We run reception services for banks, hotels and exhibition halls, and we build our own equipment. Our sites need a wheeled robot that greets visitors, turns its head to whoever speaks, answers by voice and on a touchscreen, waves or points, and leads people to a counter. It works among untrained people, children included, on hard indoor floors that may be freshly mopped, with ramps between levels. Staff must be able to stop it at once, and to wheel it away when it is switched off.

It returns by itself to our existing dock, which has two charging contacts 70 mm apart, 76 mm above the floor, between guide cheeks 500 mm high.

This is a middle-priced product: it must look finished, but price decides orders. Our workshop fabricates equipment in small batches. It can't pay for hardened moulds at this volume, and two fitters assemble each robot with hand tools.

| Need | Target or limit |
|---|---|
| Volume | 60 a year |
| Height, face to face with adults | 1,450 to 1,850 mm |
| Doorway, arms hanging | 800 mm clear |
| Space between the dock's cheeks | 600 mm wide, 700 mm long |
| Mass | 65 kg at most |
| Speed | at least 0.7 m/s |
| Ramp | climb and hold 1:12 |
| Emergency stop from full speed | within 0.5 m |
| Supply and running time | 24 V; 3 h at 160 W mean |
| Payload | 0.2 kg in each hand |
| Push on the head, front or side | 45 N without tipping |
| Downward tug on a hand | 100 N, nothing breaks |
| Closing gaps at the arms | 25 mm or more (ISO 13854) |
| Touch area above the floor | within 800 to 1,300 mm |

# The design

**Staying upright on a narrow base**

A robot as tall as a person, on a base that must fit between the dock's cheeks, tips before it breaks, so I start at the floor. I allow 55 kg, or 540 N. A 45 N push at the head's centre, 1,523 mm up, makes 69 N m.

Two drive wheels and one castor are the simplest base. Stretched to the dock's limits, with a track of 430 mm and the castor 550 mm behind, the largest circle inside that triangle has a radius of 147 mm, which gives 540 × 0.147 = 79 N m. Four castors in the corners of a smaller base do better. Their stems stand 192 mm from the middle and their trail is 12 mm, so at worst they bear at 180 mm: 540 × 0.18 = 97 N m. I take four castors, with the two drive wheels between them.

People may also pull sideways at shoulder height. There 100 N makes 130 N m, and the robot goes over. A base 570 mm wide would leave only 15 mm a side in the dock and reach about 111 N m. Ballast would have to bring the whole robot to 130 / 0.18 / 9.81 = 74 kg, over the mass limit. Outside the dock, corner feet must fold out to 300 mm from the middle on every side: 540 × 0.3 = 162 N m. Their cost and ramp clearance have to be worked out. Nylon glides under the flanks, 6.6 mm off the floor, catch smaller tilts.

Six rigid wheels would lift the drive wheels at the foot of a ramp. With castors 234 mm ahead and 214 mm behind, a 1:12 foot asks 234 × 214 / 448 / 12 = 9.3 mm of droop. Each drive therefore hangs on a bent steel swing arm with about 11 mm of travel down and 10 mm up. The spring gives 60 N at 152 mm from the pivot and the wheel lies at 90 mm, so it adds 101 N to the drive's own weight, about 135 N at the tyre.

The motors are 24 V, 60 W brushless units with 30:1 gearheads on 160 mm wheels. At 3,000 rpm that is 0.84 m/s, and 0.191 × 30 × 0.8 = 4.6 N m gives 57 N a wheel. The ramp asks 45 N in all. The pivot lies behind the axle, so braking forward presses the tyre down, while climbing lightens it. On a dry floor (friction 0.6) about 116 N of grip remains; on a wet one (0.3) about 67 N. Springs of 34 N would leave 91 N at the tyre and 67 × 91 / 135 = 45 N wet, just what the ramp asks, which is no margin.

**A column that everything bolts to**

The battery, 4.7 kg, lies on a 4.76 mm steel chassis plate. Four posts carry an aluminium deck, and the lidar looks out through a slot in the covers just under its front edge. Above stand four 20 × 20 mm slotted uprights, 1,102 mm long. A welded frame would need a jig, and machining afterwards for the shoulder and neck seats. Here flat laser-cut panels square the column and carry the screen, computers and boards, and nuts slide to where they are needed. The 12.1-inch screen stands upright, centred 1,040 mm high.

**Arms that people will pull**

Each arm has four axes: shoulder pitch and roll, twist of the upper arm, and elbow. The hands are passive. Held level, I estimate 0.8 kg at 170 mm, 0.4 kg at 278 mm, 0.6 kg at 450 mm and the payload at 566 mm, together 6.2 N m.

A bus servo of 8 N m could turn the shoulder, but its output would also bear the tug. Visitors don't only pull downward, so I size the joints for 100 N across the hand too. With the arm out to the side that puts 100 × 782 / 54.5 = 1.4 kN on the outer shoulder bearing. So pitch gets a hollow steel shaft in two 6804 bearings, driven through a 3:1 toothed belt by a 25 W gearmotor lower in the chest, held to 9 N m continuous. At the pulley key's seat, just beyond the outer bearing, the shaft sees 72 N m / 515 mm³ = 140 MPa.

Roll needs nearly the same 6.2 N m. Here the 8 N m servo serves, in a clevis, with a milled fork on its horn and an idler bearing opposite. Twist and elbow need about 1.6 N m and get 2.5 N m servos. The twist runs on its own spindle, whose lower bearing takes about 1.9 kN from the tug, close to the 2.3 kN or so that a 6804 bears at rest. Across the elbow the tug makes 28.8 N m over 42 mm, or 680 N on each link. The links are 7075-T6, and the idler bearing runs on a turned steel pin.

The head pans on a hollow post through a 2:1 spur pair and tilts on one servo near its own centre. The arm and head drives are torque-limited and give way to a harder pull about their own axes.

The arm's bus passes through 13 mm bores in nylon liners, so no slip rings are needed. Steel stop pins, met 3 degrees beyond the working range at pitch and twist, keep a limp arm from winding up its cable. The heavy power leads pass the deck on one side, signals and the brakes' thin leads on the other.

**Stopping it, and moving it afterwards**

A mushroom button on the upper back opens the contactor that feeds every drive. It also drops the spring-applied wheel brakes: 0.12 × 30 / 0.08 = 45 N a wheel. The computers stay on. A key in the skirt's back lifts the brakes straight from the battery, so staff can push a switched-off robot away; one with a flat battery must first go on its charger. The arms have no brakes, so a raised arm sinks when the button is pressed. A relay on the shoulder board, held open by the drives' supply, must then short the shoulder motors to slow it. It isn't in the model yet; that and the roll servos need testing.

**Covers for sixty robots**

The large covers are vacuum-formed in ABS: one cheap tool each, and 60 sets a year pay for no more. This asks for 1.5 degrees of draft from the side seams and for large radii. Lap strips behind the seams of base, skirt and chest keep the edges level. The hands and the helmet, shoulder and arm covers have undercuts or bosses, so they are sintered nylon, painted. Brackets are laser-cut and bent; shafts and housings are turned; the bumper band is formed in black ABS.

Motors, servos, castors, bearings, belts, battery, lidar, sonars, screen and computers are bought. Four circuit boards are our own.

**Building and opening it**

The base is built on trestles, then stood on its wheels; after that no screw goes in from under the base. Deck and column follow, then the neck and shoulder drives from the bench, panels and loom, arms, front covers, head and back covers. For the battery, the wheel covers pull off, a few screws come out, and the base cover draws forward over the bumper.

**What the brief gets**

- Volume: the processes suit 60 a year without hardened moulds, but the two fitters' hours for each robot have to be worked out. Cost: not costed; parts and hours must be added up before release.
- Height: met, 1,660 mm.
- Doorway: met, 704 mm across the elbows.
- Dock space: met, 517 × 590 mm over the bumper pads. The contacts are at the given places, but the rear pad reaches about 10 mm farther back than they do. To be tested on the dock.
- Mass: 55 kg estimated; to be weighed.
- Speed: met, 0.84 m/s.
- Ramp: met by calculation, wet too, with 67 N of grip where it asks 45 N, and 90 N of brakes to hold it; to be tested.
- Stop: met going forward on the level by calculation, about 0.3 m dry or wet, with 0.1 s of delay. Down a 1:12 ramp it would take just over 0.5 m from full speed, so ramps are taken at half speed. Backward on a wet floor it would take about 0.4 m, but it only creeps in reverse, as the lidar doesn't see behind.
- Running time: 24 V × 20 Ah / 160 W = 3.0 h with a new pack and no reserve, so a worn one misses. It must grow to 25 Ah, or 3.0 h at 80%. On the present footprint such a pack would stand about 155 mm high, 160 mm with its strap, and only 143 mm are free between the bumper band and the lidar, where it comes out. So it must be wider or deeper and at most 138 mm high; its room between the deck posts, the fuse and the swing arms has to be worked out, and the running time tested.
- Payload: met, 6.2 of 8 N m at the weakest shoulder axis.
- Head push: met on a level floor, 69 of 97 N m, though from the side the near castors can lift by about 10 mm, which leaves some 89 N m. A push from the front can lift the front castors too, by about 24 mm, as the drive wheels droop 11 mm about halfway between front and rear; that leaves some 81 N m. On a 1:12 ramp the lean takes about 25 N m more, so without the feet it tips; to be tested.
- Hand tug: to be tested. The elbow servo's radial rating is unknown, and the twist bearings have little in hand.
- Closing gaps: 26.5 mm between the hard faces under the shoulder cap, 20 mm of it filled with soft foam, but missed in the crook of the elbow, about 9 mm at full bend, and where a forearm twisted inward can close on the chest. There only the servos' torque limits protect a finger. Stops on elbow and twist must keep 25 mm open, at angles to be worked out that still let the arm wave.
- Touch area: met, 916 to 1,164 mm.
- Turning to whoever speaks: not shown. The one microphone can't tell direction, so either the two cameras must pick out the speaker, which has to be worked out, or more microphones must go in.

The bumper pads are only 10 mm thick and serve for creeping and docking; to be tested. At speed the robot relies on lidar and sonars. The lidar must become a dearer, safety-rated scanner that stops the wheels itself. It is larger, so the openings in deck and base cover must grow with it.

**Not yet in the model below**

- Holding up release: corner feet, arm stops, scanner, shoulder relay, and more microphones unless the cameras can pick out the speaker.
- Can follow: the 25 Ah pack.

design.py (build123d, millimetres) builds the pieces and their assembly, and ends with product, the parts list, where each made piece names the folder of its shop programs. Part 1 of 5:

FILE: design.py
"""Wheeled reception robot: two drive wheels, a head that pans and tilts, two arms of four axes. It faces -y; its left arm is at +x."""
import math
from contextlib import contextmanager
from functools import cache, partial

from build123d import *


# ---- Stock
THIN, LIGHT, SHEET, PLATE, THICK = 1.52, 2.28, 3.04, 4.76, 6.35
WALL, SKIN = 3, 2.2  # formed covers, printed arm covers
SEAM, BOND = 0.25, 0.05  # half the gap between two covers; glue line
DRAFT = 1.5  # of the covers' sides, from the seam
TAPER = math.tan(math.radians(DRAFT))
CLEAR = {2.5: 2.9, 3: 3.4, 4: 4.5, 5: 5.5, 6: 6.6, 10: 11}
PITCH = {2.5: 0.45, 3: 0.5, 4: 0.7, 5: 0.8, 6: 1, 10: 1.5, 22: 1}

# ---- Covers of the base and torso. A plan is: half width at the seam, front, rear, corner radius, radius of the bowed front
BAND, BAND_Z, BAND_OPENING = (249, 314, 257, 71, 20000), (16.6, 55), (217, 285, 228)
COVER_FOOT = BAND_Z[1] + 1  # the base covers end over the band, and draw off across it
BAND_SCREWS = ((105, -296), (105, 239))
GLIDES, GLIDE = ((227, -186), (227, 130)), (24, 10, 4)  # anti-tip glides under the band's flanks: across, high, under the screw's head
PAD_X, PAD_Z, PAD_THICK = (65, 90), (22, 38), 10  # bumper pads: where the middle one ends, and where those round the corners begin
PAD_LEADS = dict(front=(105, 50, -50, -105), flank=(-25, 25), rear=(-110,))  # one lead a hole
PAD_HOLE, PEG_HOLE, DOCK_HOLE, BUTTON_HOLE, FAN_VENT = 10, 12, 22, 22.5, 64
SILL, SILL_TOP, SILL_EDGE = (244, 309, 252, 66, 20000), 105, 8
SKIRT, SKIRT_LEAN, SKIRT_EDGE = (234, 295, 228, 40, 620), 0.075, 9
HIP = [(-330, 319), (-105, 532, 130), (-78, 712, 45), (70, 712, 45), (86, 500, 110), (260, 367)]  # the skirt's top seen from the side
SLOT_Z, SLOT_BACK, SLOT_CORE = (193, 236), -52, (140, -160)  # lidar slot
SLOT_SCREWS = ((184, -227), (184, -172))  # in the slot's floor
LIDAR_WAY = 64  # in the slot's core, so that the base cover draws off past the lidar
GROOVE, GROOVES = 6, ((112, 185), (243, 300), (378, 466))  # between the two legs: open, as the air inlet
WHEEL_Y, WHEEL_COVER_R, WHEEL_COVER_Z, WHEEL_COVER_X = -18, 100, 90, 245
WHEEL_COVER_PEGS = ((WHEEL_Y - 55, 135), (WHEEL_Y + 55, 135))
WAIST, WAIST_Z, WAIST_LEDGE, WAIST_SLOPE = (168, 160, 131.4, 40, 1000), (462, 692), 699, 43
FLAT_WALL = 3.4  # the waist's back and the band's flange, as formed
HIP_PAD_X, HIP_PAD_RIM, HIP_PAD_WIDTH, HIP_PAD_FOOT = 176, 10, 36, 492
GRILLE_Z, GRILLE_PITCH, GRILLE_HOLE = 566, 16, 10
CHEST, CHEST_Z, CHEST_FLARE = (154, 146, 116.1, 30, 1000), (680, 1262), (0.019, 0.021)  # flare: of the sides, of the front
SCREEN_Z, SCREEN_OPENING, SCREEN_VIEW, SCREEN_SIZE = 1040, (198, 272), (186, 248), (220, 285, 45)
YOKE_HALF, YOKE_FRONT, YOKE_REAR, YOKE_Z, YOKE_SAG, YOKE_EDGE = 177, 164, 120, (1172, 1410), 15, 8
YOKE_ARCH = ((0, 1254), (150, 1219), (167, 1165))
BIB, BIB_DEPTH, BIB_END = [(0, 1268, 22), (118, 1430), (-118, 1430)], 1.5, -22
CHEST_CAMERA_Z, MICROPHONE_Z, LENS = 1318, 1269, 22
COLLAR_R, COLLAR_Z, COLLAR_LEGS = 90, 1393, ((62, -45), (-62, -45), (62, 45), (-62, 45))
SONAR_Z, SONAR_X, SONAR_Y, CHEST_SONAR_Z, SONAR_PITCH, SONAR_CAN, SONAR_HOLE = 331, 168, -68, 716, 25, 16, 19
REAR_SONAR_X, SERVICE_X, SERVICE_Z = 110, 35, 365  # rear sonars; brake release key and charging socket
LAP, LAP_PITCH, LAP_BOND, LAP_PLAY = (30, 50, 3), 54, 0.1, 0.3  # strips behind the side seams, but for the waist's, which lie inside the hips: wide, long, thick
LAPS = dict(base=(147, 2), skirt=(288, 8), chest=(735, 10))  # the lowest one's middle, and how many; on the front and the back half in turn
LINE, LENS_RIM = (1, 0.6), (30, 1)  # a seam line's width and depth; the rim round a lens, across and high

# ---- Head, about its centre
HEAD_Z, HEAD_R, HEAD_WALL, HEAD_SPLIT, NECK_ANGLE = 1523, 137, 3.5, 50, 28
VISOR, VISOR_WALL, VISOR_LEDGE = ((0, 68), (121, 28), (120, -18), (112, -62), (0, -104)), 2, 5
EAR_Z, EAR_X, EAR_R, EAR_ROOT, EAR_BLEND, EAR_HOLE, EAR_DOME = -10, 158, 33, (121, 60), 30, 50, 9
HELMET_MOUTH = 250  # inside the front half, at the seam
BADGE, BROW_CAMERA = [(-45, 82, 2), (45, 82, 2), (9, 131, 3), (-9, 131, 3)], (-44, 103)
HELMET_SCREWS = [(112 * math.cos(math.radians(a)), 112 * math.sin(math.radians(a))) for a in (40, 140, 220, 320)]
CHEEK_Y, CHEEK_SCREWS = -30, ((98, 14), (98, -14))
FACE_Y, FACE_POSTS = -92.28, ((32, -30), (-32, -30), (72, 14), (-72, 14))
FACE_OUTLINE = [(-40, -70, 4), (40, -70, 4), (79, -20, 4), (79, 24, 4), (66, 41, 4), (-66, 41, 4), (-79, 24, 4), (-79, -20, 4)]
EYE, EYE_SIZE, BROW, NOSE_Z, MOUTH, STROKE = (46, -6), (20, 26), ((33, 30), (48, 33), (63, 27)), -42, ((-24, -57), (0, -64), (24, -57)), 8
PUPIL, GUIDE_PLAY, GUIDE_PLATE = 7, 0.15, (FACE_Y - 4.5, FACE_Y - 7)

# ---- Arms
SHOULDER_Z, ARM_X, ELBOW_Z = 1300, 282, 1022
CAP_X, CAP_HALF, CAP_DEPTH, CAP_NOSE, CAP_EDGE, CAP_HEEL, CAP_CROWN = (182, 333), 64, 83, 88, 13, 6, 3
CAP_SLOT, CAP_SCREWS = (240, 16), [(x, z) for x in (206, 251) for z in (-40, 40)]
UPPER_ARM, UPPER_ARM_Z, UPPER_ARM_SCREW = (84, 18), (1072, 1209.5), (10, 1146)
NIP_PAD = 20  # the upper arm's top is soft, so that hard faces stay the 25 of ISO 13854, a finger's room, from the cap
ARM_TONGUE, ARM_TONGUE_TOP = 29, 7  # across; over the roll axis
GUARD_HUB, GUARD_WING, GUARD_PLAY, GUARD_SCREWS, FORK_SWEEP = 26, 58, 0.3, ((230, 42), (230, -42)), 37.5  # the guard in the cap's slot
BARREL_R, BARREL_HALF, BARREL_LINE, BARREL_SLOT, BARREL_SCREWS = 48, 70, 54, (-52, 82), ((8, 26), (28, -22))  # slot: degrees forward of plumb
BARREL_PEG, BARREL_TIE = (26, 25), 40  # the upper screws go into the bracket, the lower into a standoff between the halves
FOREARM, FOREARM_Z, FOREARM_EDGE, FOREARM_SCREWS = (76, 18), (-207, -57), 14, (-88, -188)  # heights from the elbow's axis
LINK_SCREWS = ((12, -72), (-10, -102), (11, -178), (-11, -196))
WRIST, KNUCKLE, FINGER_GAP = -211, -288, 2.5
FINGERS = ((-24, 31, 27), (-8, 34, 30), (8, 32, 28), (24, 25, 22))  # place, lengths of the two joints

# ---- Chassis
CHASSIS_Z, EDGE_BREAK = 20, 0.3  # the plate's cut edges are broken on both faces
FLOOR = CHASSIS_Z + PLATE
WHEEL_R, TYRE_X, RIM_R, WHEEL_BOLTS = 80, (172, 208), 64, 46
MOTOR_X, MOTOR_FRAME, MOTOR_BOLTS, MOTOR_SHAFT = 150, 80, 94, 15  # 80 mm gearmotor frame, M6 on a 94 circle
MOTOR_PILOT, MOTOR_SOCKET, BRAKE_SOCKET, HUB_BORE = 4, 128, 114, 15.1  # the shaft floats in the hub, and carries torque alone
PIVOT, PIVOT_PIN, SWING_X, SWING_TOP = (WHEEL_Y + 90, 60), 10, 60, 124  # behind the axle, so that braking presses the tyre down
PIVOT_SCREWS = ((85, PIVOT[0]), (128, PIVOT[0]))
BUSH_FLANGE, PIVOT_PLAY, PIN_PLAY = 1, 1.2, 0.8  # end play of the arm on its bracket, and of the pin in the arm: each bent width scatters by 0.5
SPRING_POST_D, POST_THREAD = 15.875, 13
WHEEL_KEY, WHEEL_KEYWAY = (5, 25, 24), 9.8  # DIN 6885: width, length, middle; the keyway's floor from the axis
SPRING_AT, SPRING, SPRING_LENGTH, SPRING_FREE, SPRING_TRAVEL = (105, WHEEL_Y - 62), (35, 2.5), 60, 89, 19
SPRING_SLOT, SPRING_SLEEVE, SPRING_PEGS = (11.5, 31), 15, 24
CASTOR_X, CASTOR_Y, CASTOR_ROOM = 192, {-1: -252, 1: 196}, 41  # as far out in the corners as they can swivel
CASTORS = [(s * CASTOR_X, y) for y in CASTOR_Y.values() for s in (1, -1)]
CASTOR_R, CASTOR_TRAIL, CASTOR_TOP, CASTOR_FEET = 25, 12, 68, ((70, 0), (0, 70))
BATTERY, BATTERY_Y, STRAP_FEET, BATTERY_PAD, BATTERY_SOCKET = (180, 140, 125), -197, 84, 3, (-8, 85)
POSTS, POST_D, POST_LENGTH = ((112, -140), (-112, -140), (98, 130), (-98, 130)), 19.05, 213
DECK_Z = FLOOR + POST_LENGTH
DECK_TOP = DECK_Z + PLATE
DECK_WAYS, DECK_WAY = ((55, 72), (-55, 72)), 34  # cable ways: power on the left, signals on the right
LIDAR_Y, LIDAR_TOP, LIDAR_SIZE, LIDAR_SCREWS, LIDAR_FEET = -215, 262, 56, 44, 48
WHEEL_DRIVER_AT, WHEEL_DRIVER_SCREWS = (0, 140), (146, 60)
CLIFFS, CLIFF_SCREWS, CLIFF_LENS = ((60, -277), (-60, -277)), 30, 12  # under the nose
CLIFF_CORNERS, CLIFF_SPLAY, CLIFF_DIP = ((128, -190), (134, 154)), 15, 25  # on the deck: each sees the floor 490 beyond a castor and 80 outside it
CLIFF_EYE, CLIFF_FEET, CLIFF_SLOT = 20, ((14, 19), (-14, 19)), (52, 14, 28)  # the deck's slot: ahead of the bracket, wide, long
DOCK_Y, DOCK_X, DOCK_Z, DOCK_FEET, RECEIVER_SCREWS = 232, 35, 76, ((15, 212), (-15, 212)), 34
DOCK_WALL, DOCK_SHANK, DOCK_WASHER = 8, 8, (5.3, 10, 1)  # ISO 7089 M5: bore, outside, thickness
CONTACTOR_AT, CONTACTOR_SCREWS, FUSE_AT, FUSE_SCREWS = (50, 125), 56, (120, -190), 56  # the fuse stands beside the battery's socket
RESISTOR_AT, RESISTOR_SCREWS = (-45, 135), ((-19.85, -10.7), (19.85, 10.7))  # 50 W aluminium housing, 39.7 x 21.4
STAY_Z, STAY_X, STAY_FEET = 285, 55, ((55, 180), (-55, 180))
COVER_STAY_FEET = (-150, -130)
SILL_SCREW_Z, SILL_SCREW_Y, SILL_SCREW_X, SILL_FEET = 78, (WHEEL_Y - 87, WHEEL_Y + 87), 75, ((-30, 0), (-44, 0))  # behind the wheel covers, and in the back
BLOCK, BLOCK_REACH = (20, 30, 20), 12  # bonded cover block; from its screw to the cover

# ---- Column
PROFILE, UPRIGHT_X, UPRIGHT_Y, UPRIGHT_LENGTH = 20, 105, 70, 1102  # 20 x 20 section, slot 6
UPRIGHTS = [(sx * UPRIGHT_X, sy * UPRIGHT_Y) for sx in (1, -1) for sy in (-1, 1)]
COLUMN_X, COLUMN_Y = UPRIGHT_X + PROFILE / 2, UPRIGHT_Y + PROFILE / 2
PANEL_Y = COLUMN_Y + SHEET
BEAM_Z = DECK_TOP + UPRIGHT_LENGTH
BEAM_TOP = BEAM_Z + THICK
GUSSET_BOLTS, GUSSET_FEET = (275, 350), ((135, -45), (135, 45))
WAIST_PANEL_TOP, YOKE_LUGS = 775, (80, 70)
WAIST_PANEL_BOLTS, CHEST_PANEL_BOLTS, TRAY_BOLTS, SHOULDER_BOLTS, YOKE_BOLTS = (290, 740), (882, 1240), (545, 1180), (1185, 1325), (1285, 1328)
SKIRT_BLOCKS, WAIST_BLOCKS, CHEST_BLOCKS, YOKE_BOSSES = (280, 410), (545, 650), (760, 950, 1140), ((55, 1331), (-55, 1331))
VESA, SPEAKER_SCREWS, CAMERA_SCREWS = 75, 80, 28  # VESA 75; 32 mm camera board
COMPUTER_Z, AMPLIFIER_Z, AMPLIFIER_SCREWS, FAN_Z, FAN_SCREWS = (790, 940), 610, (60, 36), 1140, 71.5  # 80 mm fan
BACK_POST_X, WAIST_POSTS, CHEST_POSTS = 85, (545, 660), (730, 955, 1180)
TRAY_WAYS, TRAY_WAY = ((0, 690),), 30
STOP_Z, SWITCH_Z, RESET_X, BUTTON = 1305, 505, 70, 22  # 22 mm panel devices
POWER_BOARD, POWER_BOARD_Y, POWER_POSTS = (190, 100), -8, ((-24, 20.5), (26, -24))  # two more posts bear the push on its plugs
CONTROL_BOARD, CONTROL_BOARD_Z, DRIVER_BOARD, DRIVER_BOARD_Z = (150, 100), 865, (100, 60), 1030
BOARD, BOARD_INSET, BOARD_POST = 1.6, 5, 8
POWER_PLUGS = dict(battery=(56, 42), dock=(38, 40), switch=(20, 40), stop=(7, 40), coil=(-8, 40), reset=(-21, 40), arms=(-33, 40), drive=(-54, 42),
                   navigation=(56, -41), amplifier=(42, -41), dialogue=(20, -41), screen=(2, -41), control=(-46, -41),
                   release=(-9, 22), charge=(80, 33), shunt=(-74, 42), enable=(-86, -2), right_brake=(-86, -12), left_brake=(-86, -22))
CONTROL_PLUGS = dict(left=(-42, 1), shoulders=(-21, 1), neck=(0, 1), face=(21, 1), right=(42, 1),
                     arms=(-59, -1), power=(-42, -1), host=(-24, -1), wheels=(-11, -1), sonars=(2, -1),
                     rear=(16.5, -1), corners=(31, -1), floor=(45.5, -1), bumper=(58, -1))  # along the top (1) or bottom edge
DRIVER_PLUGS = dict(left_motor=(-34, 1), left_encoder=(-15, 1), right_encoder=(15, 1), right_motor=(34, 1), bus=(-21, -1))
FACE_PLUG = (0, -20)

# ---- Joints
BEARINGS = {"6804": (20, 32, 7), "6805": (25, 37, 7)}  # 2RS, clearance C3, as both rings are pressed
HOUSING_LENGTH, HOUSING_FLANGE, HOUSING_PILOT, HOUSING_SEAT = {"6804": 61, "6805": 26}, 5.6, 2.5, {"6804": 6.5, "6805": 11.5}  # the shoulder's is long: arm and belt overhang it
SPACERS = {name: HOUSING_LENGTH[name] - BEARINGS[name][2] - seat for name, seat in HOUSING_SEAT.items()}  # between a pair's inner rings
TWIST_SPACER = 12.5
BELT_PITCH, PULLEY_TEETH, BELT_CENTRES, BELT_X = 5, (54, 18), 93.1, (125, 142)  # HTD 375-5M-15
ARM_MOTOR_BOLTS, ARM_MOTOR_PILOT, ARM_MOTOR_SHAFT, BELT_TAKE_UP, ENCODER_POSTS, ENCODER_X = 50, 26, 12, 6, 38, 50
MOTOR_KEY, MOTOR_KEYSEAT = (4, 25, 136), 3.5  # DIN 6885: width, length, middle; its seat from the axis
SHAFT_X, SHAFT_BOLTS, SHAFT_KEY, KEYSEAT, KEY_HEIGHT, KEYWAY = (41, 194), 34, (6, 20, 131), 7.5, 4, 11.8  # DIN 6885-3; seat and keyway from the axis
PITCH_RANGE, TWIST_RANGE, OVERRUN = (-30, 150), 80, 3  # the stops lie so many degrees beyond the controller's ranges
DOG_RING, DOG_SCREWS, DOG_FINGER, PITCH_STOP_R = (54, 82), 68, (14, 56), 52  # the shoulder's stop dog: inside and outside; its finger, wide and long; the pins' radius
SHAFT_BORE, NECK_BORE, PLUG_WAY = 13, 15, 13  # lined, they still pass a servo's 10 x 5 plug and the face's 12 x 4.5
SMALL_SERVO = dict(nose=12, tail=34, wide=14, half=17, horn=20, proud=3, circle=14, screw=2.5, idler=3, feet=((27, 7), (27, -7)))
LARGE_SERVO = dict(nose=19, tail=47, wide=19, half=26, horn=28, proud=4, circle=20, screw=3, idler=5, feet=[(x, y) for x in (27, 41) for y in (-12, 12)])
SERVO_TAIL_SCREWS, HORN_PILOT, SERVO_BOSS, DOWEL, DOWEL_SEAT = (16, 20), 8, 22, (5, 12), 4.98
CLEVIS_END, CLEVIS_HIGH = ARM_X - 20, 49
FORK_PLAY, LEAD_IN = 0.4, 0.8  # of every fork on what slides into it
BRACKET_HALF, CLEVIS_HALF = (servo["half"] + FORK_PLAY / 2 for servo in (SMALL_SERVO, LARGE_SERVO))
HORN_X = SMALL_SERVO["half"] + SMALL_SERVO["proud"]
IDLERS = {"MF83": (3, 8, 3, 9.2, 0.72), "F625": (5, 16, 5, 18, 1), "F6800": (10, 19, 5, 21, 1)}  # bore, outside, width, flange and its thickness
LINK_EYE, FORK_EYE, ELBOW_EYE = 8.03, 16.03, 19.03  # reamed; the idlers are bonded in with retaining compound
IDLER_PIN_HEAD, IDLER_PIN_BORE = (12, 1.5), (4.7, 3.5)  # across and long; the bore goes over the small servo's boss
LINK_LUG, ELBOW_PIN, ELBOW_PIN_LENGTH = ((8.5, 12.5), (11, 19)), (7, 17.5), 45  # root and tip of the links' stop face; the pin that it meets
FORK_THICK, FORK_EAR, FORK_BRIDGE, FORK_FOOT, FORK_SCREWS, FORK_GROOVE = 24, 4, (27, 35), 1207, ((4, 6), (4, -6)), 7
FORK_THREAD, BLOCK_THREAD, UPRIGHT_THREAD, INSERT_HOLE = 12, 9, 16, (5, 12)
FRAME_HALF, TWIST_SERVO_Z, TWIST_BLOCK_Z, TWIST_SCREWS = 44.45 / 2, 1176, (1076, 1105.5), 14
FRAME_THICK, FRAME_BEND = PLATE, 9  # a tug on the hand twists the frame's back beside the fork
TWIST_SEAT = 2 * BEARINGS["6804"][2] + TWIST_SPACER
COUPLING, COUPLING_WINDOW, COUPLING_HUB, SPINDLE_TOP = (30, 3, PLUG_WAY), 1138, 36, 1125  # coupling: diameter, floor, window
TWIST_KEY, TWIST_STOP_R, TWIST_LUG = (6, 14, 1116.5), 21.5, (48, 5, 3.3)  # DIN 6885-3: width, length, middle; the stop pin's radius; the coupling's half flange: across, thick, root radius
CLINCH_HOLE, SUNK_HEAD = 4.2, 8.96  # for a self-clinching nut M3; for an ISO 10642 head M4
BRACKET_HEIGHT, BRACKET_SCREWS, FLANGE_D, FLANGE = 39, (16, 26), 40, 6
MODULE, PAN_TEETH, GEAR_Z, NECK_FOOT, GEAR_SCREW_Z = 1, (80, 40), (1333, 1342), 1316, 1327
BACKLASH, GEAR_HUB, GEAR_FOOT = 0.1, 40, 1321
GEAR_KEY, GEAR_KEYSEAT, GEAR_KEYWAY = (*SHAFT_KEY[:2], 1333), 10, 14.3  # the same key as in the shoulder's pulley
PAN_STOP_R, PAN_STOP, PAN_GROOVE = 30, 65, (7, 4)  # the stop pin's radius, and degrees each way; its groove, wide and deep
PAN_CENTRES = MODULE * sum(PAN_TEETH) / 2

ADD, CUT, KEEP = Mode.ADD, Mode.SUBTRACT, Mode.INTERSECT
AXES = {"x": Vector(1, 0, 0), "y": Vector(0, 1, 0), "z": Vector(0, 0, 1)}


# ---- Features. Each acts on the piece in hand, along an axis between two coordinates; points lie across it as (y, z), (x, z) or (x, y)
def across(axis, at):
    return {"x": Plane.YZ.offset(at), "y": Plane.XZ.offset(-at), "z": Plane.XY.offset(at)}[axis]


def outline(corners, plane=Plane.XY, grow=0):
    """A sketch through corners; a third number rounds that corner."""
    with BuildSketch(plane) as s:
        Polygon(*[c[:2] for c in corners], align=None)
        for c in corners:
            if len(c) > 2 and c[2]:
                fillet(s.vertices().sort_by_distance((*c[:2], 0))[0], c[2])
        if grow:
            offset(amount=grow, kind=Kind.INTERSECTION)
    return s.sketch


def prism(axis, corners, a, b, mode=ADD, grow=0):
    extrude(outline(corners, across(axis, a), grow), amount=abs(b - a), dir=AXES[axis] * math.copysign(1, b - a), mode=mode)


def oblong(u0, u1, v0, v1, r=0):
    return [(u0, v0, r), (u1, v0, r), (u1, v1, r), (u0, v1, r)]


def block(x0, x1, y0, y1, z0, z1, r=0, mode=ADD):
    prism("z", oblong(x0, x1, y0, y1, r), z0, z1, mode)


def rods(axis, spots, d, a, b, mode=ADD):
    with BuildSketch(across(axis, a)) as s:
        with Locations(*spots):
            Circle(d / 2)
    extrude(s.sketch, amount=abs(b - a), dir=AXES[axis] * math.copysign(1, b - a), mode=mode)


def holes(axis, spots, d, a, b):
    rods(axis, spots, d, a, b, CUT)


def tapped(axis, spots, d, a, b):
    """Blind threads from a to b, drilled three pitches deeper."""
    holes(axis, spots, d, a, b)
    holes(axis, spots, d - PITCH[d], a, b + math.copysign(3 * PITCH[d], b - a))


def sunk(places):
    """For countersunk screws M4; z points out of the face."""
    with Locations(*places):
        CounterSinkHole(CLEAR[4] / 2, SUNK_HEAD / 2, 8, 90)


def slots(axis, spots, d, length, a, b, angle=90):
    with BuildSketch(across(axis, a)) as s:
        with Locations(*spots):
            SlotOverall(length, d, rotation=angle)
    extrude(s.sketch, amount=abs(b - a), dir=AXES[axis] * math.copysign(1, b - a), mode=CUT)


def turned(profile, mode=ADD):
    """Revolves (radius, z) corners about z."""
    revolve(outline(profile, Plane.XZ), Axis.Z, mode=mode)


def folded(axis, line, t, a, b, inside=None):
    """Sheet of thickness t to the left of line, bent at each corner; the inside radius is t unless it is given."""
    points, near, far, r = [Vector(*p) for p in line], [], [], inside or t
    ways = [(q - p).normalized() for p, q in zip(points, points[1:])]
    for k, p in enumerate(points):
        u, v = ways[max(k - 1, 0)], ways[min(k, len(ways) - 1)]
        turn, q = u.cross(v).Z, p + Vector(-u.Y - v.Y, u.X + v.X) * (t / (1 + u.dot(v)))
        radii = (0, 0) if abs(turn) < 1e-6 else (r + t, r) if turn > 0 else (r, r + t)
        near.append((p.X, p.Y, radii[0]))
        far.append((q.X, q.Y, radii[1]))
    prism(axis, near + far[::-1], a, b)


def ring(d, n=4, start=45, at=(0, 0)):
    return [(at[0] + d / 2 * math.cos(math.radians(start + 360 * k / n)), at[1] + d / 2 * math.sin(math.radians(start + 360 * k / n))) for k in range(n)]


def grid(w, h=0, at=(0, 0)):
    return [(at[0] + u, at[1] + v) for u in sorted({-w / 2, w / 2}) for v in sorted({-h / 2, h / 2})]


def both(spots):
    """Spots and their mirror images."""
    return [(s * u, v) for u, v in spots for s in (1, -1)]


def symmetric(half):
    """An outline from its right half, listed upward."""
    return [*half, *[(-c[0], *c[1:]) for c in half[::-1]]]


def swung(r, angle):
    """(y, z) at radius r, so many degrees forward of plumb."""
    return -r * math.sin(math.radians(angle)), -r * math.cos(math.radians(angle))


def mirrored(make, plane=Plane.YZ):
    with BuildPart() as p:
        add(mirror(make(), plane, mode=Mode.PRIVATE))
    return p.part


def facing(point, way, x=None):
    return Location(Plane(point, x_dir=x, z_dir=way))


O = [(0, 0)]


# ================================================================ The skin: plain bodies that the covers are cut from
def plan(z, half, front, rear, r, bow, inset=0):
    """A cover's outline at height z: its sides draw in from the seam, its front is bowed."""
    half, front, rear, r, bow = (v - inset for v in (half, front, rear, r, bow))
    with BuildSketch(Plane.XY.offset(z)) as s:
        Polygon(*symmetric([(half - (front + 5) * TAPER, -front - 5), (half, 0), (half - rear * TAPER, rear)]), align=None)
        with Locations((0, bow - front)):
            Circle(bow, mode=KEEP)
        fillet([v for v in s.vertices() if abs(v.Y) > 1], r)
    return s.sketch


def band_plan(z, inset=0):
    return plan(z, *BAND, inset + (BAND_Z[1] - z) * TAPER)


def sill_plan(z):
    return (*(v - (z - FLOOR) * TAPER for v in SILL[:3]), *SILL[3:])


def skirt_plan(z):
    return (*(v - (z - SILL_TOP) * SKIRT_LEAN for v in SKIRT[:3]), *SKIRT[3:])


def chest_plan(z):
    return (*(v + (z - CHEST_Z[0]) * flare for v, flare in zip(CHEST, CHEST_FLARE)), *CHEST[2:])


@cache
def skirt_body(inset=0, foot=FLOOR):
    """Sill, legs and hips as one."""
    with BuildPart() as sill:
        loft([plan(z, *sill_plan(z), inset) for z in (foot, SILL_TOP - inset)], ruled=True)
        fillet(sill.edges().group_by(Axis.Z)[-1], SILL_EDGE - inset)
    with BuildPart() as p:
        loft([plan(z, *skirt_plan(z), inset) for z in (SILL_TOP - 15, 740)], ruled=True)
        prism("x", [(HIP[0][0], 0), *HIP, (HIP[-1][0], 0)], -300, 300, KEEP, -inset)
        rim = [e for e in p.edges() if min(v.Z for v in e.vertices()) > 340 and (e @ 0).X * (e @ 1).X > 0 or 340 < (e @ 0.5).Z < 420 and abs((e @ 0.5).X) < 1]
        fillet(rim, SKIRT_EDGE - inset)
        add(sill.part)
        if inset > 0:  # the sheet rounds off inside the sill's ledge
            loft([plan(SILL_TOP - down, *skirt_plan(SILL_TOP), d) for down, d in ((inset + 0.4, 0.2 * inset - 1), (0.73 * inset, 0.73 * inset), (0.2 * inset - 1, inset + 0.4))], ruled=True)
    return p.part


@cache
def base_body(inset=0, foot=FLOOR):
    """The skirt's foot with the lidar slot sunk into it, round a core that hides the deck posts."""
    x, y = SLOT_CORE
    corners = symmetric([(300, -400), (300, SLOT_BACK), (x, SLOT_BACK, 20), (x, y, 40)])
    with BuildPart() as p:
        add(skirt_body(inset, foot))
        block(-300, 300, -400, 300, 0, SLOT_Z[1] + 20, mode=KEEP)
        levels = [(SLOT_Z[0] - inset, 0.4 * inset), (SLOT_Z[0] - 0.4 * inset, inset), (SLOT_Z[1] + 30, inset + 4)]
        loft([outline(corners, across("z", z), grow) for z, grow in levels[not inset:]], ruled=True, mode=CUT)
    return p.part


@cache
def band_body(inset=0, top=BAND_Z[1]):
    with BuildPart() as p:
        loft([band_plan(z, inset) for z in (BAND_Z[0] + inset * FLAT_WALL / WALL, top)], ruled=True)
        fillet(p.edges().group_by(Axis.Z)[0], 4 - 0.6 * inset)
    return p.part


@cache
def waist_body(inset=0, past=0):
    """Its top slopes in toward the chest."""
    slope = math.radians(WAIST_SLOPE)
    edge, top = WAIST_Z[1] - inset * math.tan(math.pi / 4 - slope / 2), WAIST_LEDGE + past / 5
    corner = [(edge - 1, 0), (edge + math.sin(slope), math.cos(slope))] if inset > 0 else [(edge, 0)]  # the inside corner is eased
    with BuildPart() as p:
        loft([plan(z, *WAIST, inset + d) for z, d in ((WAIST_Z[0] - past, 0), *corner, (top, (top - edge) / math.tan(slope)))], ruled=True)
    return p.part


@cache
def chest_body(inset=0, past=0):
    with BuildPart() as p:
        loft([plan(z, *chest_plan(z), inset) for z in (CHEST_Z[0] - past, CHEST_Z[1] + past)], ruled=True)
    return p.part


@cache
def yoke_body(inset=0):
    low, top = YOKE_Z
    half = YOKE_HALF - inset
    with BuildPart() as p:
        sides = [(x, YOKE_SAG * (x / YOKE_HALF) ** 2) for x in (-half, 0, half)]
        loft([outline([(sag - YOKE_FRONT, low, 75), (YOKE_REAR, low, 55), (YOKE_REAR, top, 42), (2 * sag - 15, top, 260), (sag - YOKE_FRONT, top - 33 - sag / 2, 42)], across("x", x), -inset) for x, sag in sides])
        ends = p.faces().sort_by(Axis.X)
        fillet(ends[0].edges() + ends[-1].edges(), YOKE_EDGE - inset)
    return p.part


@cache
def cap_body(inset=0):
    """Front half of a shoulder cap, about the shoulder's axis: a blunt nose, and a cheek that is crowned along its middle."""
    x0, x1, half = CAP_X[0] + inset, CAP_X[1] - inset, CAP_HALF - inset
    root = CAP_X[1] - CAP_NOSE
    with BuildPart() as p:
        with BuildSketch(across("y", inset - SEAM)):
            with BuildLine():
                Polyline((root, half), (x0, half), (x0, -half), (root, -half))
                EllipticalCenterArc((root, 0), x1 - root, half, start_angle=-90, arc_size=180)
            make_face()
        extrude(amount=100)
        prism("x", [(10, -70), (10, 70), (CAP_CROWN - CAP_DEPTH, 70), (-CAP_DEPTH, 0, 150), (CAP_CROWN - CAP_DEPTH, -70)], 170, 350, KEEP, -inset)
        rim = [e for e in p.edges() if e.bounding_box().max.Y < -70 and e.center().X > x0 + 1 and (abs(e.center().Z) > 20 or e.bounding_box().min.X > root)]
        fillet(rim, CAP_EDGE - inset)
        fillet([e for e in p.faces().sort_by(Axis.X)[0].edges() if e.center().Y < -10], CAP_HEEL - inset)
    return p.part


def visor_outline(grow=0):
    top, corner, side, jaw, chin = VISOR
    flip = lambda c: (-c[0], c[1])
    with BuildSketch(across("y", -20)) as s:
        with BuildLine():
            ThreePointArc(flip(corner), top, corner)
            ThreePointArc(corner, side, jaw)
            ThreePointArc(jaw, chin, flip(jaw))
            ThreePointArc(flip(jaw), flip(side), flip(corner))
        make_face()
        fillet(s.vertices(), 12)
        if grow:
            offset(amount=grow)
    return s.sketch


def face_lights(grow=0, y=FACE_Y - 5):
    """Eyes, brows, nose and mouth."""
    with BuildSketch(across("y", y)) as s:
        with Locations(*both([EYE])):
            SlotOverall(EYE_SIZE[1] + 2 * grow, EYE_SIZE[0] + 2 * grow, rotation=90)
        with Locations((0, NOSE_Z)):
            Circle(STROKE / 2 + grow)
        for stroke in (MOUTH, BROW, [(-x, z) for x, z in BROW]):
            SlotArc(Edge.make_three_point_arc(*stroke), STROKE + 2 * grow)
    return s.sketch


def ball(r, mode=ADD):
    Sphere(r, rotation=(0, 0, 90), mode=mode)


def ball_skin(outer, inner, section):
    """What a section, carried forward, cuts from the head's skin between two radii."""
    with BuildPart() as p:
        extrude(section, amount=140, dir=(0, -1, 0))
        ball(outer, KEEP)
        ball(inner, CUT)
    return p.part


def ball_inlay(outer, inner, section):
    """The head's skin between two radii, within a section's trace on its outside; the rim stands square to the skin."""
    trace = ball_skin(HEAD_R, HEAD_R - 1, section).faces().filter_by(GeomType.SPHERE).sort_by(lambda f: f.radius)[-1]
    with BuildPart() as p:
        thicken(scale(trace, outer / HEAD_R, about=(0, 0, 0), mode=Mode.PRIVATE), inner - outer)
    return p.part


def waist_notch(side):
    """Where the skirt is trimmed round the waist, seen from the front (-1) or the back (1)."""
    x = HIP_PAD_X + 0.5
    if side > 0:
        return symmetric([(x, WAIST_Z[0] - 0.5, 8), (x, 760)])
    return symmetric([(55, 473, 400), (x, 485, 45), (x, 760)])


def sonar_places():
    """Three pairs forward and one to each side in the skirt, one in the chest; z points out of the cover."""
    half, front, _, _, bow = skirt_plan(SONAR_Z)
    out = []
    for x in (0, SONAR_X, -SONAR_X):
        a = math.asin(x / bow)
        out.append(facing((x, bow - front - bow * math.cos(a), SONAR_Z), (math.sin(a), -math.cos(a), SKIRT_LEAN), (math.cos(a), math.sin(a), 0)))
    for s in (1, -1):
        out.append(facing((s * (half + SONAR_Y * TAPER), SONAR_Y, SONAR_Z), (s, -TAPER, SKIRT_LEAN), (s * TAPER, 1, 0)))
    return out + [facing((0, -chest_plan(CHEST_SONAR_Z)[1], CHEST_SONAR_Z), (0, -1, 0), (1, 0, 0))]


def sonar_holes(places):
    with Locations(*places):
        with Locations(*grid(SONAR_PITCH)):
            Cylinder(SONAR_HOLE / 2, 16, mode=CUT)


def grille():
    return [(GRILLE_PITCH * (i + j / 2), GRILLE_Z + GRILLE_PITCH * j * math.sqrt(3) / 2) for i in range(-3, 4) for j in range(-3, 4) if abs(i + j) <= 3]


def side_blocks(shape, heights):
    """Blocks bonded into a front cover's sides, against the panels; z points forward, x into the cover's wall."""
    out = []
    for z in heights:
        lean = shape(z)[0] - shape(z + 1)[0]
        for s in (1, -1):
            normal = Vector(s, 0, lean).normalized()
            wall = Vector(s * (shape(z)[0] - WALL - PANEL_Y * TAPER), -PANEL_Y, z)
            out.append(facing(wall - normal * (BLOCK_REACH + BOND), (0, -1, 0), normal))
    return out


def lap_places(shape, seam, side):
    """Of the strips that the front (-1) or back (1) half carries, inside the seam; x points into the wall, y across to the other half."""
    out, (first, count) = [], LAPS[seam]
    for z in range(first, first + count * LAP_PITCH, LAP_PITCH)[side > 0::2]:
        lean = shape(z)[0] - shape(z + 1)[0]
        for s in (1, -1):
            normal = Vector(s, 0, lean).normalized()
            out.append(facing((s * (shape(z)[0] - WALL), 0, z), normal.cross(Vector(0, -side, 0)), normal))
    return out


def back_place(x, z, inset=0):
    """On the skirt's back; z points out."""
    return facing((x, skirt_plan(z)[2] - inset, z), (0, 1, SKIRT_LEAN), (1, 0, 0))


def rear_sonar_places():
    return [back_place(s * REAR_SONAR_X, SONAR_Z) for s in (1, -1)]


def service_places():
    """Of the brake release key and the charging socket."""
    return [back_place(s * SERVICE_X, SERVICE_Z) for s in (1, -1)]


def cliff_places():
    """Of the cliff brackets on the deck, front pair first; -y is the way that the sensor looks."""
    return [Pos(s * x, y, DECK_TOP) * Rot(0, 0, s * CLIFF_SPLAY if y < 0 else 180 - s * CLIFF_SPLAY) for x, y in CLIFF_CORNERS for s in (1, -1)]


def cliff_eye():
    """The sensor's place on its bracket."""
    return Rot(CLIFF_DIP - 90, 0, 0) * Pos(0, -CLIFF_EYE, SHEET)


def cliff_windows():
    """Where the rear pair's beams leave the skirt."""
    crossings = [Plane(back_place(0, STAY_Z)).intersect((w * cliff_eye()).z_axis) for w in cliff_places()[2:]]
    return [back_place(round(p.X), round(p.Z)) for p in crossings]


def sill_places(side):
    """Of the cover brackets, on the chassis: in the flanks of the front (-1) or back (1) cover, and in its back; x points into the wall."""
    half, rear, y = SILL[0] - WALL, SILL[2] - WALL, SILL_SCREW_Y[side > 0]
    flanks = [((s * (half - abs(y) * TAPER), y), (s, side * TAPER, 0)) for s in (1, -1)]
    ends = [((s * SILL_SCREW_X, rear), (0, 1, 0)) for s in (1, -1) if side > 0]
    return [facing((*at, FLOOR), (0, 0, 1), normal) for at, normal in flanks + ends]


def sill_screw(out=WALL):
    """The cover's screw on its bracket; z points out."""
    rise = SILL_SCREW_Z - FLOOR
    return facing((-rise * TAPER, 0, rise), (1, 0, TAPER), (0, 1, 0)) * Pos(0, 0, out)


def pad_places(side):
    """On the outside of the front (-1) or back (1) band, where the pads' leads pass; z points out."""
    z, bow = sum(PAD_Z) / 2, BAND[4]
    half, front, rear = (v - (BAND_Z[1] - z) * TAPER for v in BAND[:3])
    y = PAD_LEADS["flank"][side > 0]
    flank = facing((half - abs(y) * TAPER, y, z), (1, side * TAPER, 0), (-side * TAPER, 1, 0))
    if side > 0:
        return [flank, *(facing((x, rear, z), (0, 1, 0), (1, 0, 0)) for x in PAD_LEADS["rear"])]
    return [flank, *(facing((x, x * x / (2 * bow) - front, z), (x / bow, -1, 0), (1, x / bow, 0)) for x in PAD_LEADS["front"])]


def wall_holes(places, d, depth=2 * WALL + 4):
    """Square to a wall, half of the depth to each side of the places."""
    with Locations(*places):
        Cylinder(d / 2, depth, rotation=(0, 0, 90), mode=CUT)


def spots_of(places, axis):
    return [(p.position.X, p.position.Y if axis == "z" else p.position.Z) for p in places]


def stay_place():
    """On the inside of the skirt's back, where the stay is screwed to it; z points out."""
    return back_place(0, STAY_Z, WALL)


def half_of(side, z0=0, z1=2000):
    block(-400, 400, side * SEAM, side * 400, z0, z1, mode=KEEP)


def grooves(spans):
    for z0, z1 in spans:
        slots("y", [(0, (z0 + z1) / 2)], GROOVE, z1 - z0, -320, -166)


def peg_places(s=1):
    """On the outside of the left (1) or right flank; z points in."""
    return [facing((s * (skirt_plan(z)[0] - abs(y) * TAPER), y, z), (-s, 0, 0)) for y, z in WHEEL_COVER_PEGS]


def wheel_cover_holes(side):
    holes("x", [s for s in WHEEL_COVER_PEGS if s[0] * side > 0], PEG_HOLE, -300, 300)


# ================================================================ Formed covers
def band_opening(side):
    """It widens in the corners, where the castors swivel."""
    (x, front, rear), u, v, r = BAND_OPENING, CASTOR_X, CASTOR_Y[side], CASTOR_ROOM
    return symmetric([(x, -15 * side, 5), (x, v - side * (r + 5), 10), (u + r, v - side * 27, 10), (u + r, v + side * r, r), (u - 26, v + side * r, 10), (u - r - 4, rear if side > 0 else -front, 10)])


def band_screws(side):
    return both(s for s in BAND_SCREWS + GLIDES if s[1] * side > 0)


def make_bumper_band(side):
    """It parts in line with the skirt's seam, so that each half draws off along the floor"""
    with BuildPart() as p:
        add(band_body())
        half_of(side)
        add(band_body(WALL, BAND_Z[1] + 5), mode=CUT)
        prism("z", band_opening(side), 0, 30, CUT)
        holes("z", band_screws(side), CLEAR[4], 0, 30)
        wall_holes(pad_places(side), PAD_HOLE)
    return p.part


def lidar_way():
    return oblong(-LIDAR_WAY / 2, LIDAR_WAY / 2, SLOT_CORE[1] - 11, SLOT_CORE[1] + 15, 8)


def make_base_cover():
    with BuildPart() as p:
        add(base_body())
        half_of(-1, COVER_FOOT, SLOT_Z[1])
        add(base_body(WALL, FLOOR - 5), mode=CUT)
        grooves(GROOVES[:1])
        prism("z", lidar_way(), SLOT_Z[0] + WALL, SLOT_Z[1], CUT)
        wheel_cover_holes(-1)
        holes("z", both(SLOT_SCREWS), CLEAR[3], SLOT_Z[0] - 2 * WALL, SLOT_Z[0])
        wall_holes([w * sill_screw() for w in sill_places(-1)], CLEAR[3])
    return p.part


def make_skirt_front():
    with BuildPart() as p:
        add(skirt_body())
        half_of(-1, SLOT_Z[1] + 2 * SEAM)
        add(skirt_body(WALL, FLOOR - 5), mode=CUT)
        prism("y", waist_notch(-1), -300, 5, CUT)
        grooves(GROOVES[1:])
        sonar_holes(sonar_places()[:5])
    return p.part


def dock_spots():
    """The charging contacts, and between them the receiver of the dock's beacon."""
    return [(x, DOCK_Z) for x in (-DOCK_X, 0, DOCK_X)]


def make_skirt_back():
    with BuildPart() as p:
        add(skirt_body())
        half_of(1, COVER_FOOT)
        wheel_cover_holes(1)
        holes("y", dock_spots(), DOCK_HOLE, 230, 270)
        sonar_holes(rear_sonar_places())
        wall_holes(cliff_windows(), SONAR_HOLE)
        wall_holes(service_places(), BUTTON_HOLE)
        wall_holes([w * sill_screw() for w in sill_places(1)], CLEAR[3])
        add(skirt_body(WALL, FLOOR - 5), mode=CUT)
        prism("y", waist_notch(1), -5, 300, CUT)
        wall_holes([stay_place() * Pos(*s, 0) for s in grid(2 * STAY_X)], CLEAR[3])
    return p.part


def waist_opening():
    """Where the back half's lip is trimmed round the chest"""
    return split(plan(WAIST_LEDGE, *WAIST, 10.7), Plane.XZ.offset(10), Keep.BOTTOM, mode=Mode.PRIVATE)


def make_waist(side):
    with BuildPart() as p:
        add(waist_body())
        half_of(side)
        add(Pos(0, (WALL - FLAT_WALL) * (side > 0), 0) * waist_body(WALL, 5), mode=CUT)
        if side < 0:
            holes("y", grille(), GRILLE_HOLE, -200, -140)
        else:
            extrude(waist_opening(), -2 * WALL, mode=CUT)
            holes("y", both((BACK_POST_X, z) for z in WAIST_POSTS), CLEAR[4], 100, 200)
            holes("y", [(0, SWITCH_Z), (RESET_X, SWITCH_Z)], BUTTON_HOLE, 100, 200)  # main switch and reset key
    return p.part


def fan_vents():
    return [(12 * k, FAN_Z) for k in range(-3, 4)]


def screen_opening():
    w, h = SCREEN_OPENING
    return oblong(-w / 2, w / 2, SCREEN_Z - h / 2, SCREEN_Z + h / 2, 4)


def make_chest(side):
    with BuildPart() as p:
        add(chest_body())
        if side < 0:
            prism("y", screen_opening(), -200, -120, CUT)
            sonar_holes(sonar_places()[5:])
        else:
            holes("y", both((BACK_POST_X, z) for z in CHEST_POSTS), CLEAR[4], 100, 200)
            slots("y", fan_vents(), GROOVE, FAN_VENT, 100, 200)
        add(chest_body(WALL, 5), mode=CUT)
        half_of(side)
    return p.part


# ================================================================ Printed covers
def make_visor():
    with BuildPart() as p:
        add(ball_inlay(HEAD_R, HEAD_R - VISOR_WALL, visor_outline()))
        extrude(face_lights(), amount=60, dir=(0, -1, 0), mode=CUT)
    return p.part


def make_wheel_cover():
    """Fits over the sill and across the seam; two pegs snap into rubber grommets, and let go again at a pull."""
    with BuildPart() as peg:
        turned([(0, -2), (4.15, -2), (4.15, 5), (4.6, 6), (4.6, 6.5), (3.4, 9), (0, 9)])
    with BuildPart() as p:
        with BuildSketch(across("x", 215)):
            with Locations((WHEEL_Y, WHEEL_COVER_Z)):
                Circle(WHEEL_COVER_R)
        extrude(amount=40)
        prism("y", [(200, COVER_FOOT), (WHEEL_COVER_X, COVER_FOOT), (WHEEL_COVER_X - 1, SILL_TOP + 10, 300), (WHEEL_COVER_X - 10, 200), (200, 200)], -140, 120, KEEP)
        fillet([e for e in p.edges() if e.center().X > 230 and e.center().Z > COVER_FOOT + 2 and e.geom_type != GeomType.LINE], 2)
        add(skirt_body(-0.15), mode=CUT)
        with Locations(*peg_places()):
            add(peg.part)
        wall_holes([sill_places(side)[0] * sill_screw() for side in (1, -1)], 8, 4)  # room for the heads of the covers' screws
    return p.part


def make_hip_pad(side):
    """Half of the blue arch that the skirt's left hip lies against."""
    hip = [(HIP[0][0], 0), *HIP, (HIP[-1][0], 0)]
    with BuildPart() as p:
        prism("x", hip, 145, HIP_PAD_X, grow=HIP_PAD_RIM)
        fillet([e for e in p.edges().group_by(Axis.X)[-1] if e.center().Z > 400], 5)
        prism("x", hip, 140, 180, CUT, HIP_PAD_RIM - HIP_PAD_WIDTH)
        block(140, 180, side * SEAM, 119 * side - 11, HIP_PAD_FOOT, 800, mode=KEEP)
        prism("y", waist_notch(-1), -200, 200, KEEP, -0.4)
        add(waist_body(-BOND), mode=CUT)
        add(chest_body(-0.6), mode=CUT)
        block(140, 162, -140, 120, 400, WAIST_LEDGE + 0.3, mode=CUT)
    return p.part


def make_screen_bezel():
    """A black well from the chest's opening to the screen's glass, bonded in from behind."""
    (w, h), (u, v) = SCREEN_OPENING, SCREEN_VIEW
    glass = -PANEL_Y - SCREEN_SIZE[2]
    with BuildPart() as flange:
        prism("y", oblong(-w / 2 - 8, w / 2 + 8, SCREEN_Z - h / 2 - 8, SCREEN_Z + h / 2 + 8, 6), -170, glass - 2)
        add(chest_body(WALL + BOND), mode=KEEP)
        add(chest_body(WALL + 2), mode=CUT)
    with BuildPart() as p:
        prism("y", screen_opening(), -170, glass - 2, grow=-0.3)
        add(chest_body(0.2), mode=KEEP)
        add(flange.part)
        prism("y", screen_opening(), -170, glass - 4, CUT, -2.3)
        prism("y", oblong(-u / 2, u / 2, SCREEN_Z - v / 2, SCREEN_Z + v / 2, 2), -170, glass, CUT)
    return p.part


def camera_bosses(y, z, front, within):
    """Four bosses that carry a camera board at y."""
    with BuildPart() as p:
        rods("y", grid(CAMERA_SCREWS, CAMERA_SCREWS, (0, z)), 6, y, front)
        add(within, mode=KEEP)
        holes("y", grid(CAMERA_SCREWS, CAMERA_SCREWS, (0, z)), 1.7, y, y - 7)
    return p.part


CAMERA_LENGTH = 34
CHEST_CAMERA_Y = -YOKE_FRONT + 2 + CAMERA_LENGTH

def make_yoke(side):
    crown, shoulder, foot = YOKE_ARCH
    with BuildPart() as inside:  # the neck's well and the bosses
        rods("z", O, 2 * COLLAR_R + 7, COLLAR_Z - 6, 1420)
        if side < 0:
            rods("y", YOKE_BOSSES, 14, -PANEL_Y, -170)
            rods("y", [(0, MICROPHONE_Z)], 12, -YOKE_FRONT + 7, -170)
        else:
            rods("y", both((UPRIGHT_X, z) for z in YOKE_BOLTS), 16, COLUMN_Y, 130)
            for x, y in both([YOKE_LUGS]):  # they rest on the beam
                prism("x", [(y, BEAM_TOP + LEAD_IN), (y + LEAD_IN, BEAM_TOP), (130, BEAM_TOP), (130, BEAM_TOP + 20), (y, BEAM_TOP + 6)], x - 3, x + 3)
        add(yoke_body(2), mode=KEEP)
    with BuildPart() as bed:  # the bib's pocket
        prism("y", BIB, -200, BIB_END)
        add(yoke_body(BIB_DEPTH), mode=CUT)
    with BuildPart() as p:
        add(yoke_body())
        add(yoke_body(WALL), mode=CUT)
        add(inside.part)
        half_of(side)
        with BuildSketch(across("y", 200)):
            with BuildLine():
                ThreePointArc((-shoulder[0], shoulder[1]), crown, shoulder)
                Polyline(shoulder, foot, (-foot[0], foot[1]), (-shoulder[0], shoulder[1]))
            make_face()
        extrude(amount=400, mode=CUT)
        add(chest_body(-0.6, 0.5), mode=CUT)
        holes("z", O, 2 * COLLAR_R + 1, 1370, 1420)
        holes("x", [(0, SHOULDER_Z)], 30, -200, 200)
        if side < 0:
            add(bed.part, mode=CUT)
            add(camera_bosses(CHEST_CAMERA_Y, CHEST_CAMERA_Z, -170, yoke_body(2)))
            holes("y", [(0, CHEST_CAMERA_Z)], LENS + 3, -120, -170)
            holes("y", [(0, MICROPHONE_Z)], 8.2, -150, -170)
            holes("y", YOKE_BOSSES, 5, -PANEL_Y, -PANEL_Y - 12)
        else:
            holes("y", both((UPRIGHT_X, z) for z in YOKE_BOLTS), CLEAR[5], COLUMN_Y, 130)
            holes("y", both((UPRIGHT_X, z) for z in YOKE_BOLTS), 11, COLUMN_Y + 5, 130)
            holes("y", [(0, STOP_Z)], BUTTON_HOLE, 100, 130)  # stop button
    return p.part


def make_bib():
    with BuildPart() as p:
        prism("y", BIB, -200, BIB_END - 0.3, grow=-0.3)
        add(yoke_body(-0.5), mode=KEEP)
        rods("y", [(0, CHEST_CAMERA_Z)], LENS_RIM[0], -YOKE_FRONT + 1, -YOKE_FRONT - 0.5 - LENS_RIM[1])
        add(yoke_body(BIB_DEPTH - BOND), mode=CUT)
        holes("z", O, 2 * COLLAR_R + 1, 1370, 1440)
        holes("y", [(0, CHEST_CAMERA_Z)], LENS + 3, -120, -170)
    return p.part


def make_collar():
    """A dark dish under the head, on four legs."""
    with BuildPart() as p:
        rods("z", O, 2 * COLLAR_R, COLLAR_Z - 2.5, COLLAR_Z)
        with BuildPart():
            with Locations((0, 0, HEAD_Z)):
                Sphere(HEAD_R + 6)
            block(-90, 90, -90, 90, 1370, COLLAR_Z - 1, mode=KEEP)
        rods("z", COLLAR_LEGS, 12, BEAM_TOP, COLLAR_Z - 1)
        with Locations((0, 0, HEAD_Z)):
            Sphere(HEAD_R + 3.5, mode=CUT)
        holes("z", O, 32, 1370, 1400)
        holes("z", COLLAR_LEGS, CLEAR[4], BEAM_TOP, 1400)
        holes("z", COLLAR_LEGS, 8.5, BEAM_TOP + 4, 1400)
    return p.part


def ear_cone(s, inset=0):
    """The left (1) or right one's half section."""
    root, tip = (s * (EAR_ROOT[0] - 6 - inset), EAR_ROOT[1] + 4 - inset), (s * (EAR_X - inset * 0.7), EAR_R - inset * 0.8)
    with BuildSketch(Plane.XY.offset(EAR_Z).rotated((-90, 0, 0))) as section:
        with BuildLine():
            ThreePointArc(root, ((root[0] + tip[0]) / 2 - s * 1.5, (root[1] + tip[1]) / 2 - 2), tip)
            Polyline(tip, (tip[0], 0), (root[0], 0), root)
        make_face()
    return section.sketch


@cache
def helmet_shell():
    ears = Axis((0, 0, EAR_Z), (1, 0, 0))
    with BuildPart() as p:
        ball(HEAD_R)
        for s in (1, -1):
            revolve(ear_cone(s), ears)
        fillet([e for e in p.edges() if e.geom_type == GeomType.BSPLINE], EAR_BLEND)
        ball(HEAD_R - HEAD_WALL, CUT)
        for s in (1, -1):
            revolve(ear_cone(s, HEAD_WALL), ears, mode=CUT)
        turned([(0, 0), (0, -150), (150 * math.tan(math.radians(NECK_ANGLE)), -150)], CUT)
    return p.part


def helmet_bosses(y0, y1):
    with BuildPart() as p:
        rods("y", HELMET_SCREWS, 10, y0, y1)
        for x, z in HELMET_SCREWS:
            with Locations(facing((x * 1.1, (y0 + y1) / 2, z * 1.1), (0, 1, 0), (x, 0, z))):
                Box(22, 3, abs(y1 - y0))
        ball(HEAD_R - 1, KEEP)
    return p.part


def brow_rim():
    with BuildSketch(across("y", -20)) as s:
        with Locations((0, BROW_CAMERA[1])):
            Circle(LENS_RIM[0] / 2)
    return s.sketch


def make_helmet_front():
    with BuildPart() as within:
        ball(HEAD_R - 2)
    with BuildPart() as lugs:  # the head's cheek plates are screwed to these
        for s in (1, -1):
            block(s * 90, s * 135, CHEEK_Y - LIGHT - 12, CHEEK_Y - LIGHT, -22, 22)
        add(within.part, mode=KEEP)
        holes("y", both(CHEEK_SCREWS), 2.2, CHEEK_Y, CHEEK_Y - 20)
    with BuildPart() as p:
        add(helmet_shell())
        block(-200, 200, -200, HEAD_SPLIT - SEAM, -200, 200, mode=KEEP)
        add(ball_inlay(HEAD_R + 1, HEAD_R - VISOR_WALL - BOND, visor_outline(0.5)), mode=CUT)
        add(ball_inlay(HEAD_R + 1, HEAD_R - HEAD_WALL - 1, visor_outline(-VISOR_LEDGE)), mode=CUT)
        add(ball_inlay(HEAD_R + 1, HEAD_R - BIB_DEPTH, outline(BADGE, across("y", -20), 0.3)), mode=CUT)
        add(ball_inlay(HEAD_R + 1, HEAD_R - HEAD_WALL - 1, brow_rim()), mode=CUT)  # under the badge
        holes("y", O, HELMET_MOUTH, HEAD_SPLIT - 5, HEAD_SPLIT)  # blunts the seam's inner edge at the ears
        add(lugs.part)
        add(helmet_bosses(HEAD_SPLIT - 14, HEAD_SPLIT - SEAM))
        holes("y", HELMET_SCREWS, 2.2, HEAD_SPLIT, HEAD_SPLIT - 14)
        add(camera_bosses(*BROW_CAMERA, -120, within.part))
        holes("y", [(0, BROW_CAMERA[1])], LENS + 1, -40, -130)
        holes("x", [(0, EAR_Z)], EAR_HOLE, -170, 170)
        with BuildPart(mode=CUT):  # the chin's seam, from the visor's lower corners back
            prism("x", [(-45, -66), (HEAD_SPLIT, -105), (HEAD_SPLIT, -106), (-45, -67)], -140, 140)
            ball(HEAD_R - 0.8, CUT)
    return p.part


def make_helmet_back():
    with BuildPart() as p:
        add(helmet_shell())
        block(-200, 200, HEAD_SPLIT + SEAM, 200, -200, 200, mode=KEEP)
        add(helmet_bosses(HEAD_SPLIT + SEAM, 90))
        rods("y", HELMET_SCREWS, 10, HEAD_SPLIT - SEAM, HEAD_SPLIT + 1)
        holes("y", HELMET_SCREWS, 3.2, HEAD_SPLIT - 1, 100)
        holes("y", HELMET_SCREWS, 6.8, HEAD_SPLIT + 3, 100)
    return p.part


def make_light_guide():
    """Clear acrylic, tinted orange: it pipes the face board's light up to the visor's skin."""
    with BuildPart() as p:
        extrude(face_lights(-GUIDE_PLAY), amount=50, dir=(0, -1, 0))
        ball(HEAD_R, KEEP)
        prism("y", FACE_OUTLINE, *GUIDE_PLATE)
        holes("y", both([EYE]), PUPIL, FACE_Y - 4, -140)
    return p.part


def make_badge():
    with BuildPart() as p:
        add(ball_inlay(HEAD_R + 0.6, HEAD_R - BIB_DEPTH + BOND, outline(BADGE, across("y", -20))))
        add(ball_skin(HEAD_R + 0.6 + LENS_RIM[1], HEAD_R, brow_rim()))
        holes("y", [(0, BROW_CAMERA[1])], LENS + 1, -40, -130)
    return p.part


def make_ear_cap():
    """A dome, bonded on by its spigot."""
    r = EAR_HOLE / 2 - 0.2
    with BuildPart() as p:
        with BuildSketch(Plane.XZ):
            with BuildLine():
                RadiusArc((EAR_R - 2, 1.5), (0, EAR_DOME), -66)
                RadiusArc((r - 2, 2.4), (0, EAR_DOME - 2.5), -66)
                Line((0, EAR_DOME), (0, EAR_DOME - 2.5))
                Polyline((r - 2, 2.4), (r - 2, -3), (r - 0.6, -3), (r, -2.4), (r, 0), (EAR_R - 2, 0), (EAR_R - 2, 1.5))
            make_face()
        revolve(axis=Axis.Z)
    return p.part


def make_shoulder_cap():
    """One half; the four are alike. The arm's tongue swings in the walled slot round its nose."""
    leg, (wide, deep), (end, half) = CLEVIS_HALF + SHEET, LINE, CAP_SLOT
    with BuildPart() as walls:  # they leave room for the clevis and the fork
        block(end - SKIN, 350, -half - SKIN, -SEAM, -80, 80)
        add(cap_body(1), mode=KEEP)
        holes("y", [(ARM_X, 0)], 2 * FORK_SWEEP, -30, 0)
        block(170, CLEVIS_END + 0.5, -30, 0, -CLEVIS_HIGH - 0.5, CLEVIS_HIGH + 0.5, mode=CUT)
    with BuildPart() as line:  # along the cheek's crown
        prism("y", oblong(CAP_X[0] + CAP_HEEL + 1, 350, -wide / 2, wide / 2), -half - 2 * SKIN, -90)
        add(cap_body(deep), mode=CUT)
    with BuildPart() as bosses:
        rods("y", CAP_SCREWS, 11, -leg, -CAP_DEPTH)
        add(cap_body(1), mode=KEEP)
    with BuildPart() as p:
        add(cap_body())
        add(cap_body(SKIN), mode=CUT)
        add(bosses.part)
        add(walls.part)
        add(line.part, mode=CUT)
        block(end, 350, -half, half, -80, 80, 2, CUT)
        holes("x", O, 30, 170, 190)
        holes("y", CAP_SCREWS, CLEAR[3], -leg, -90)
        holes("y", CAP_SCREWS, 7.5, -leg - 3, -90)
    return p.part


def make_roll_guard():
    """Slid over the roll servo's nose, it floors and ends the cap's slot; the arm's tongue runs round its hub"""
    (end, half), leg = CAP_SLOT, LARGE_SERVO["half"]
    wall, y, floor, nose = end - SKIN - GUARD_PLAY, half + SKIN, LARGE_SERVO["wide"] + GUARD_PLAY, ARM_X + LARGE_SERVO["nose"] + GUARD_PLAY
    with BuildPart() as p:
        block(wall - SKIN, wall, -leg, leg, -GUARD_WING, GUARD_WING)
        for s in (1, -1):
            block(wall, CLEVIS_END, s * half, s * y, -CLEVIS_HIGH, CLEVIS_HIGH)
            for x, z in GUARD_SCREWS:
                block(x - 4, wall, s * (leg - 12), s * leg, z - 4, z + 4)
        block(wall, ARM_X, -y, y, -floor - SKIN, floor + SKIN)
        rods("y", [(ARM_X, 0)], 2 * GUARD_HUB, -y, y)
        prism("y", [(200, -floor), (nose, -floor, floor / 2), (nose, floor, floor / 2), (200, floor)], -30, 30, CUT)
        holes("y", GUARD_SCREWS, 2.2, -30, 30)
        slots("x", [(0, -33)], 8, 20, wall - SKIN, wall)  # the arm's cable draws its slack through it
    return p.part
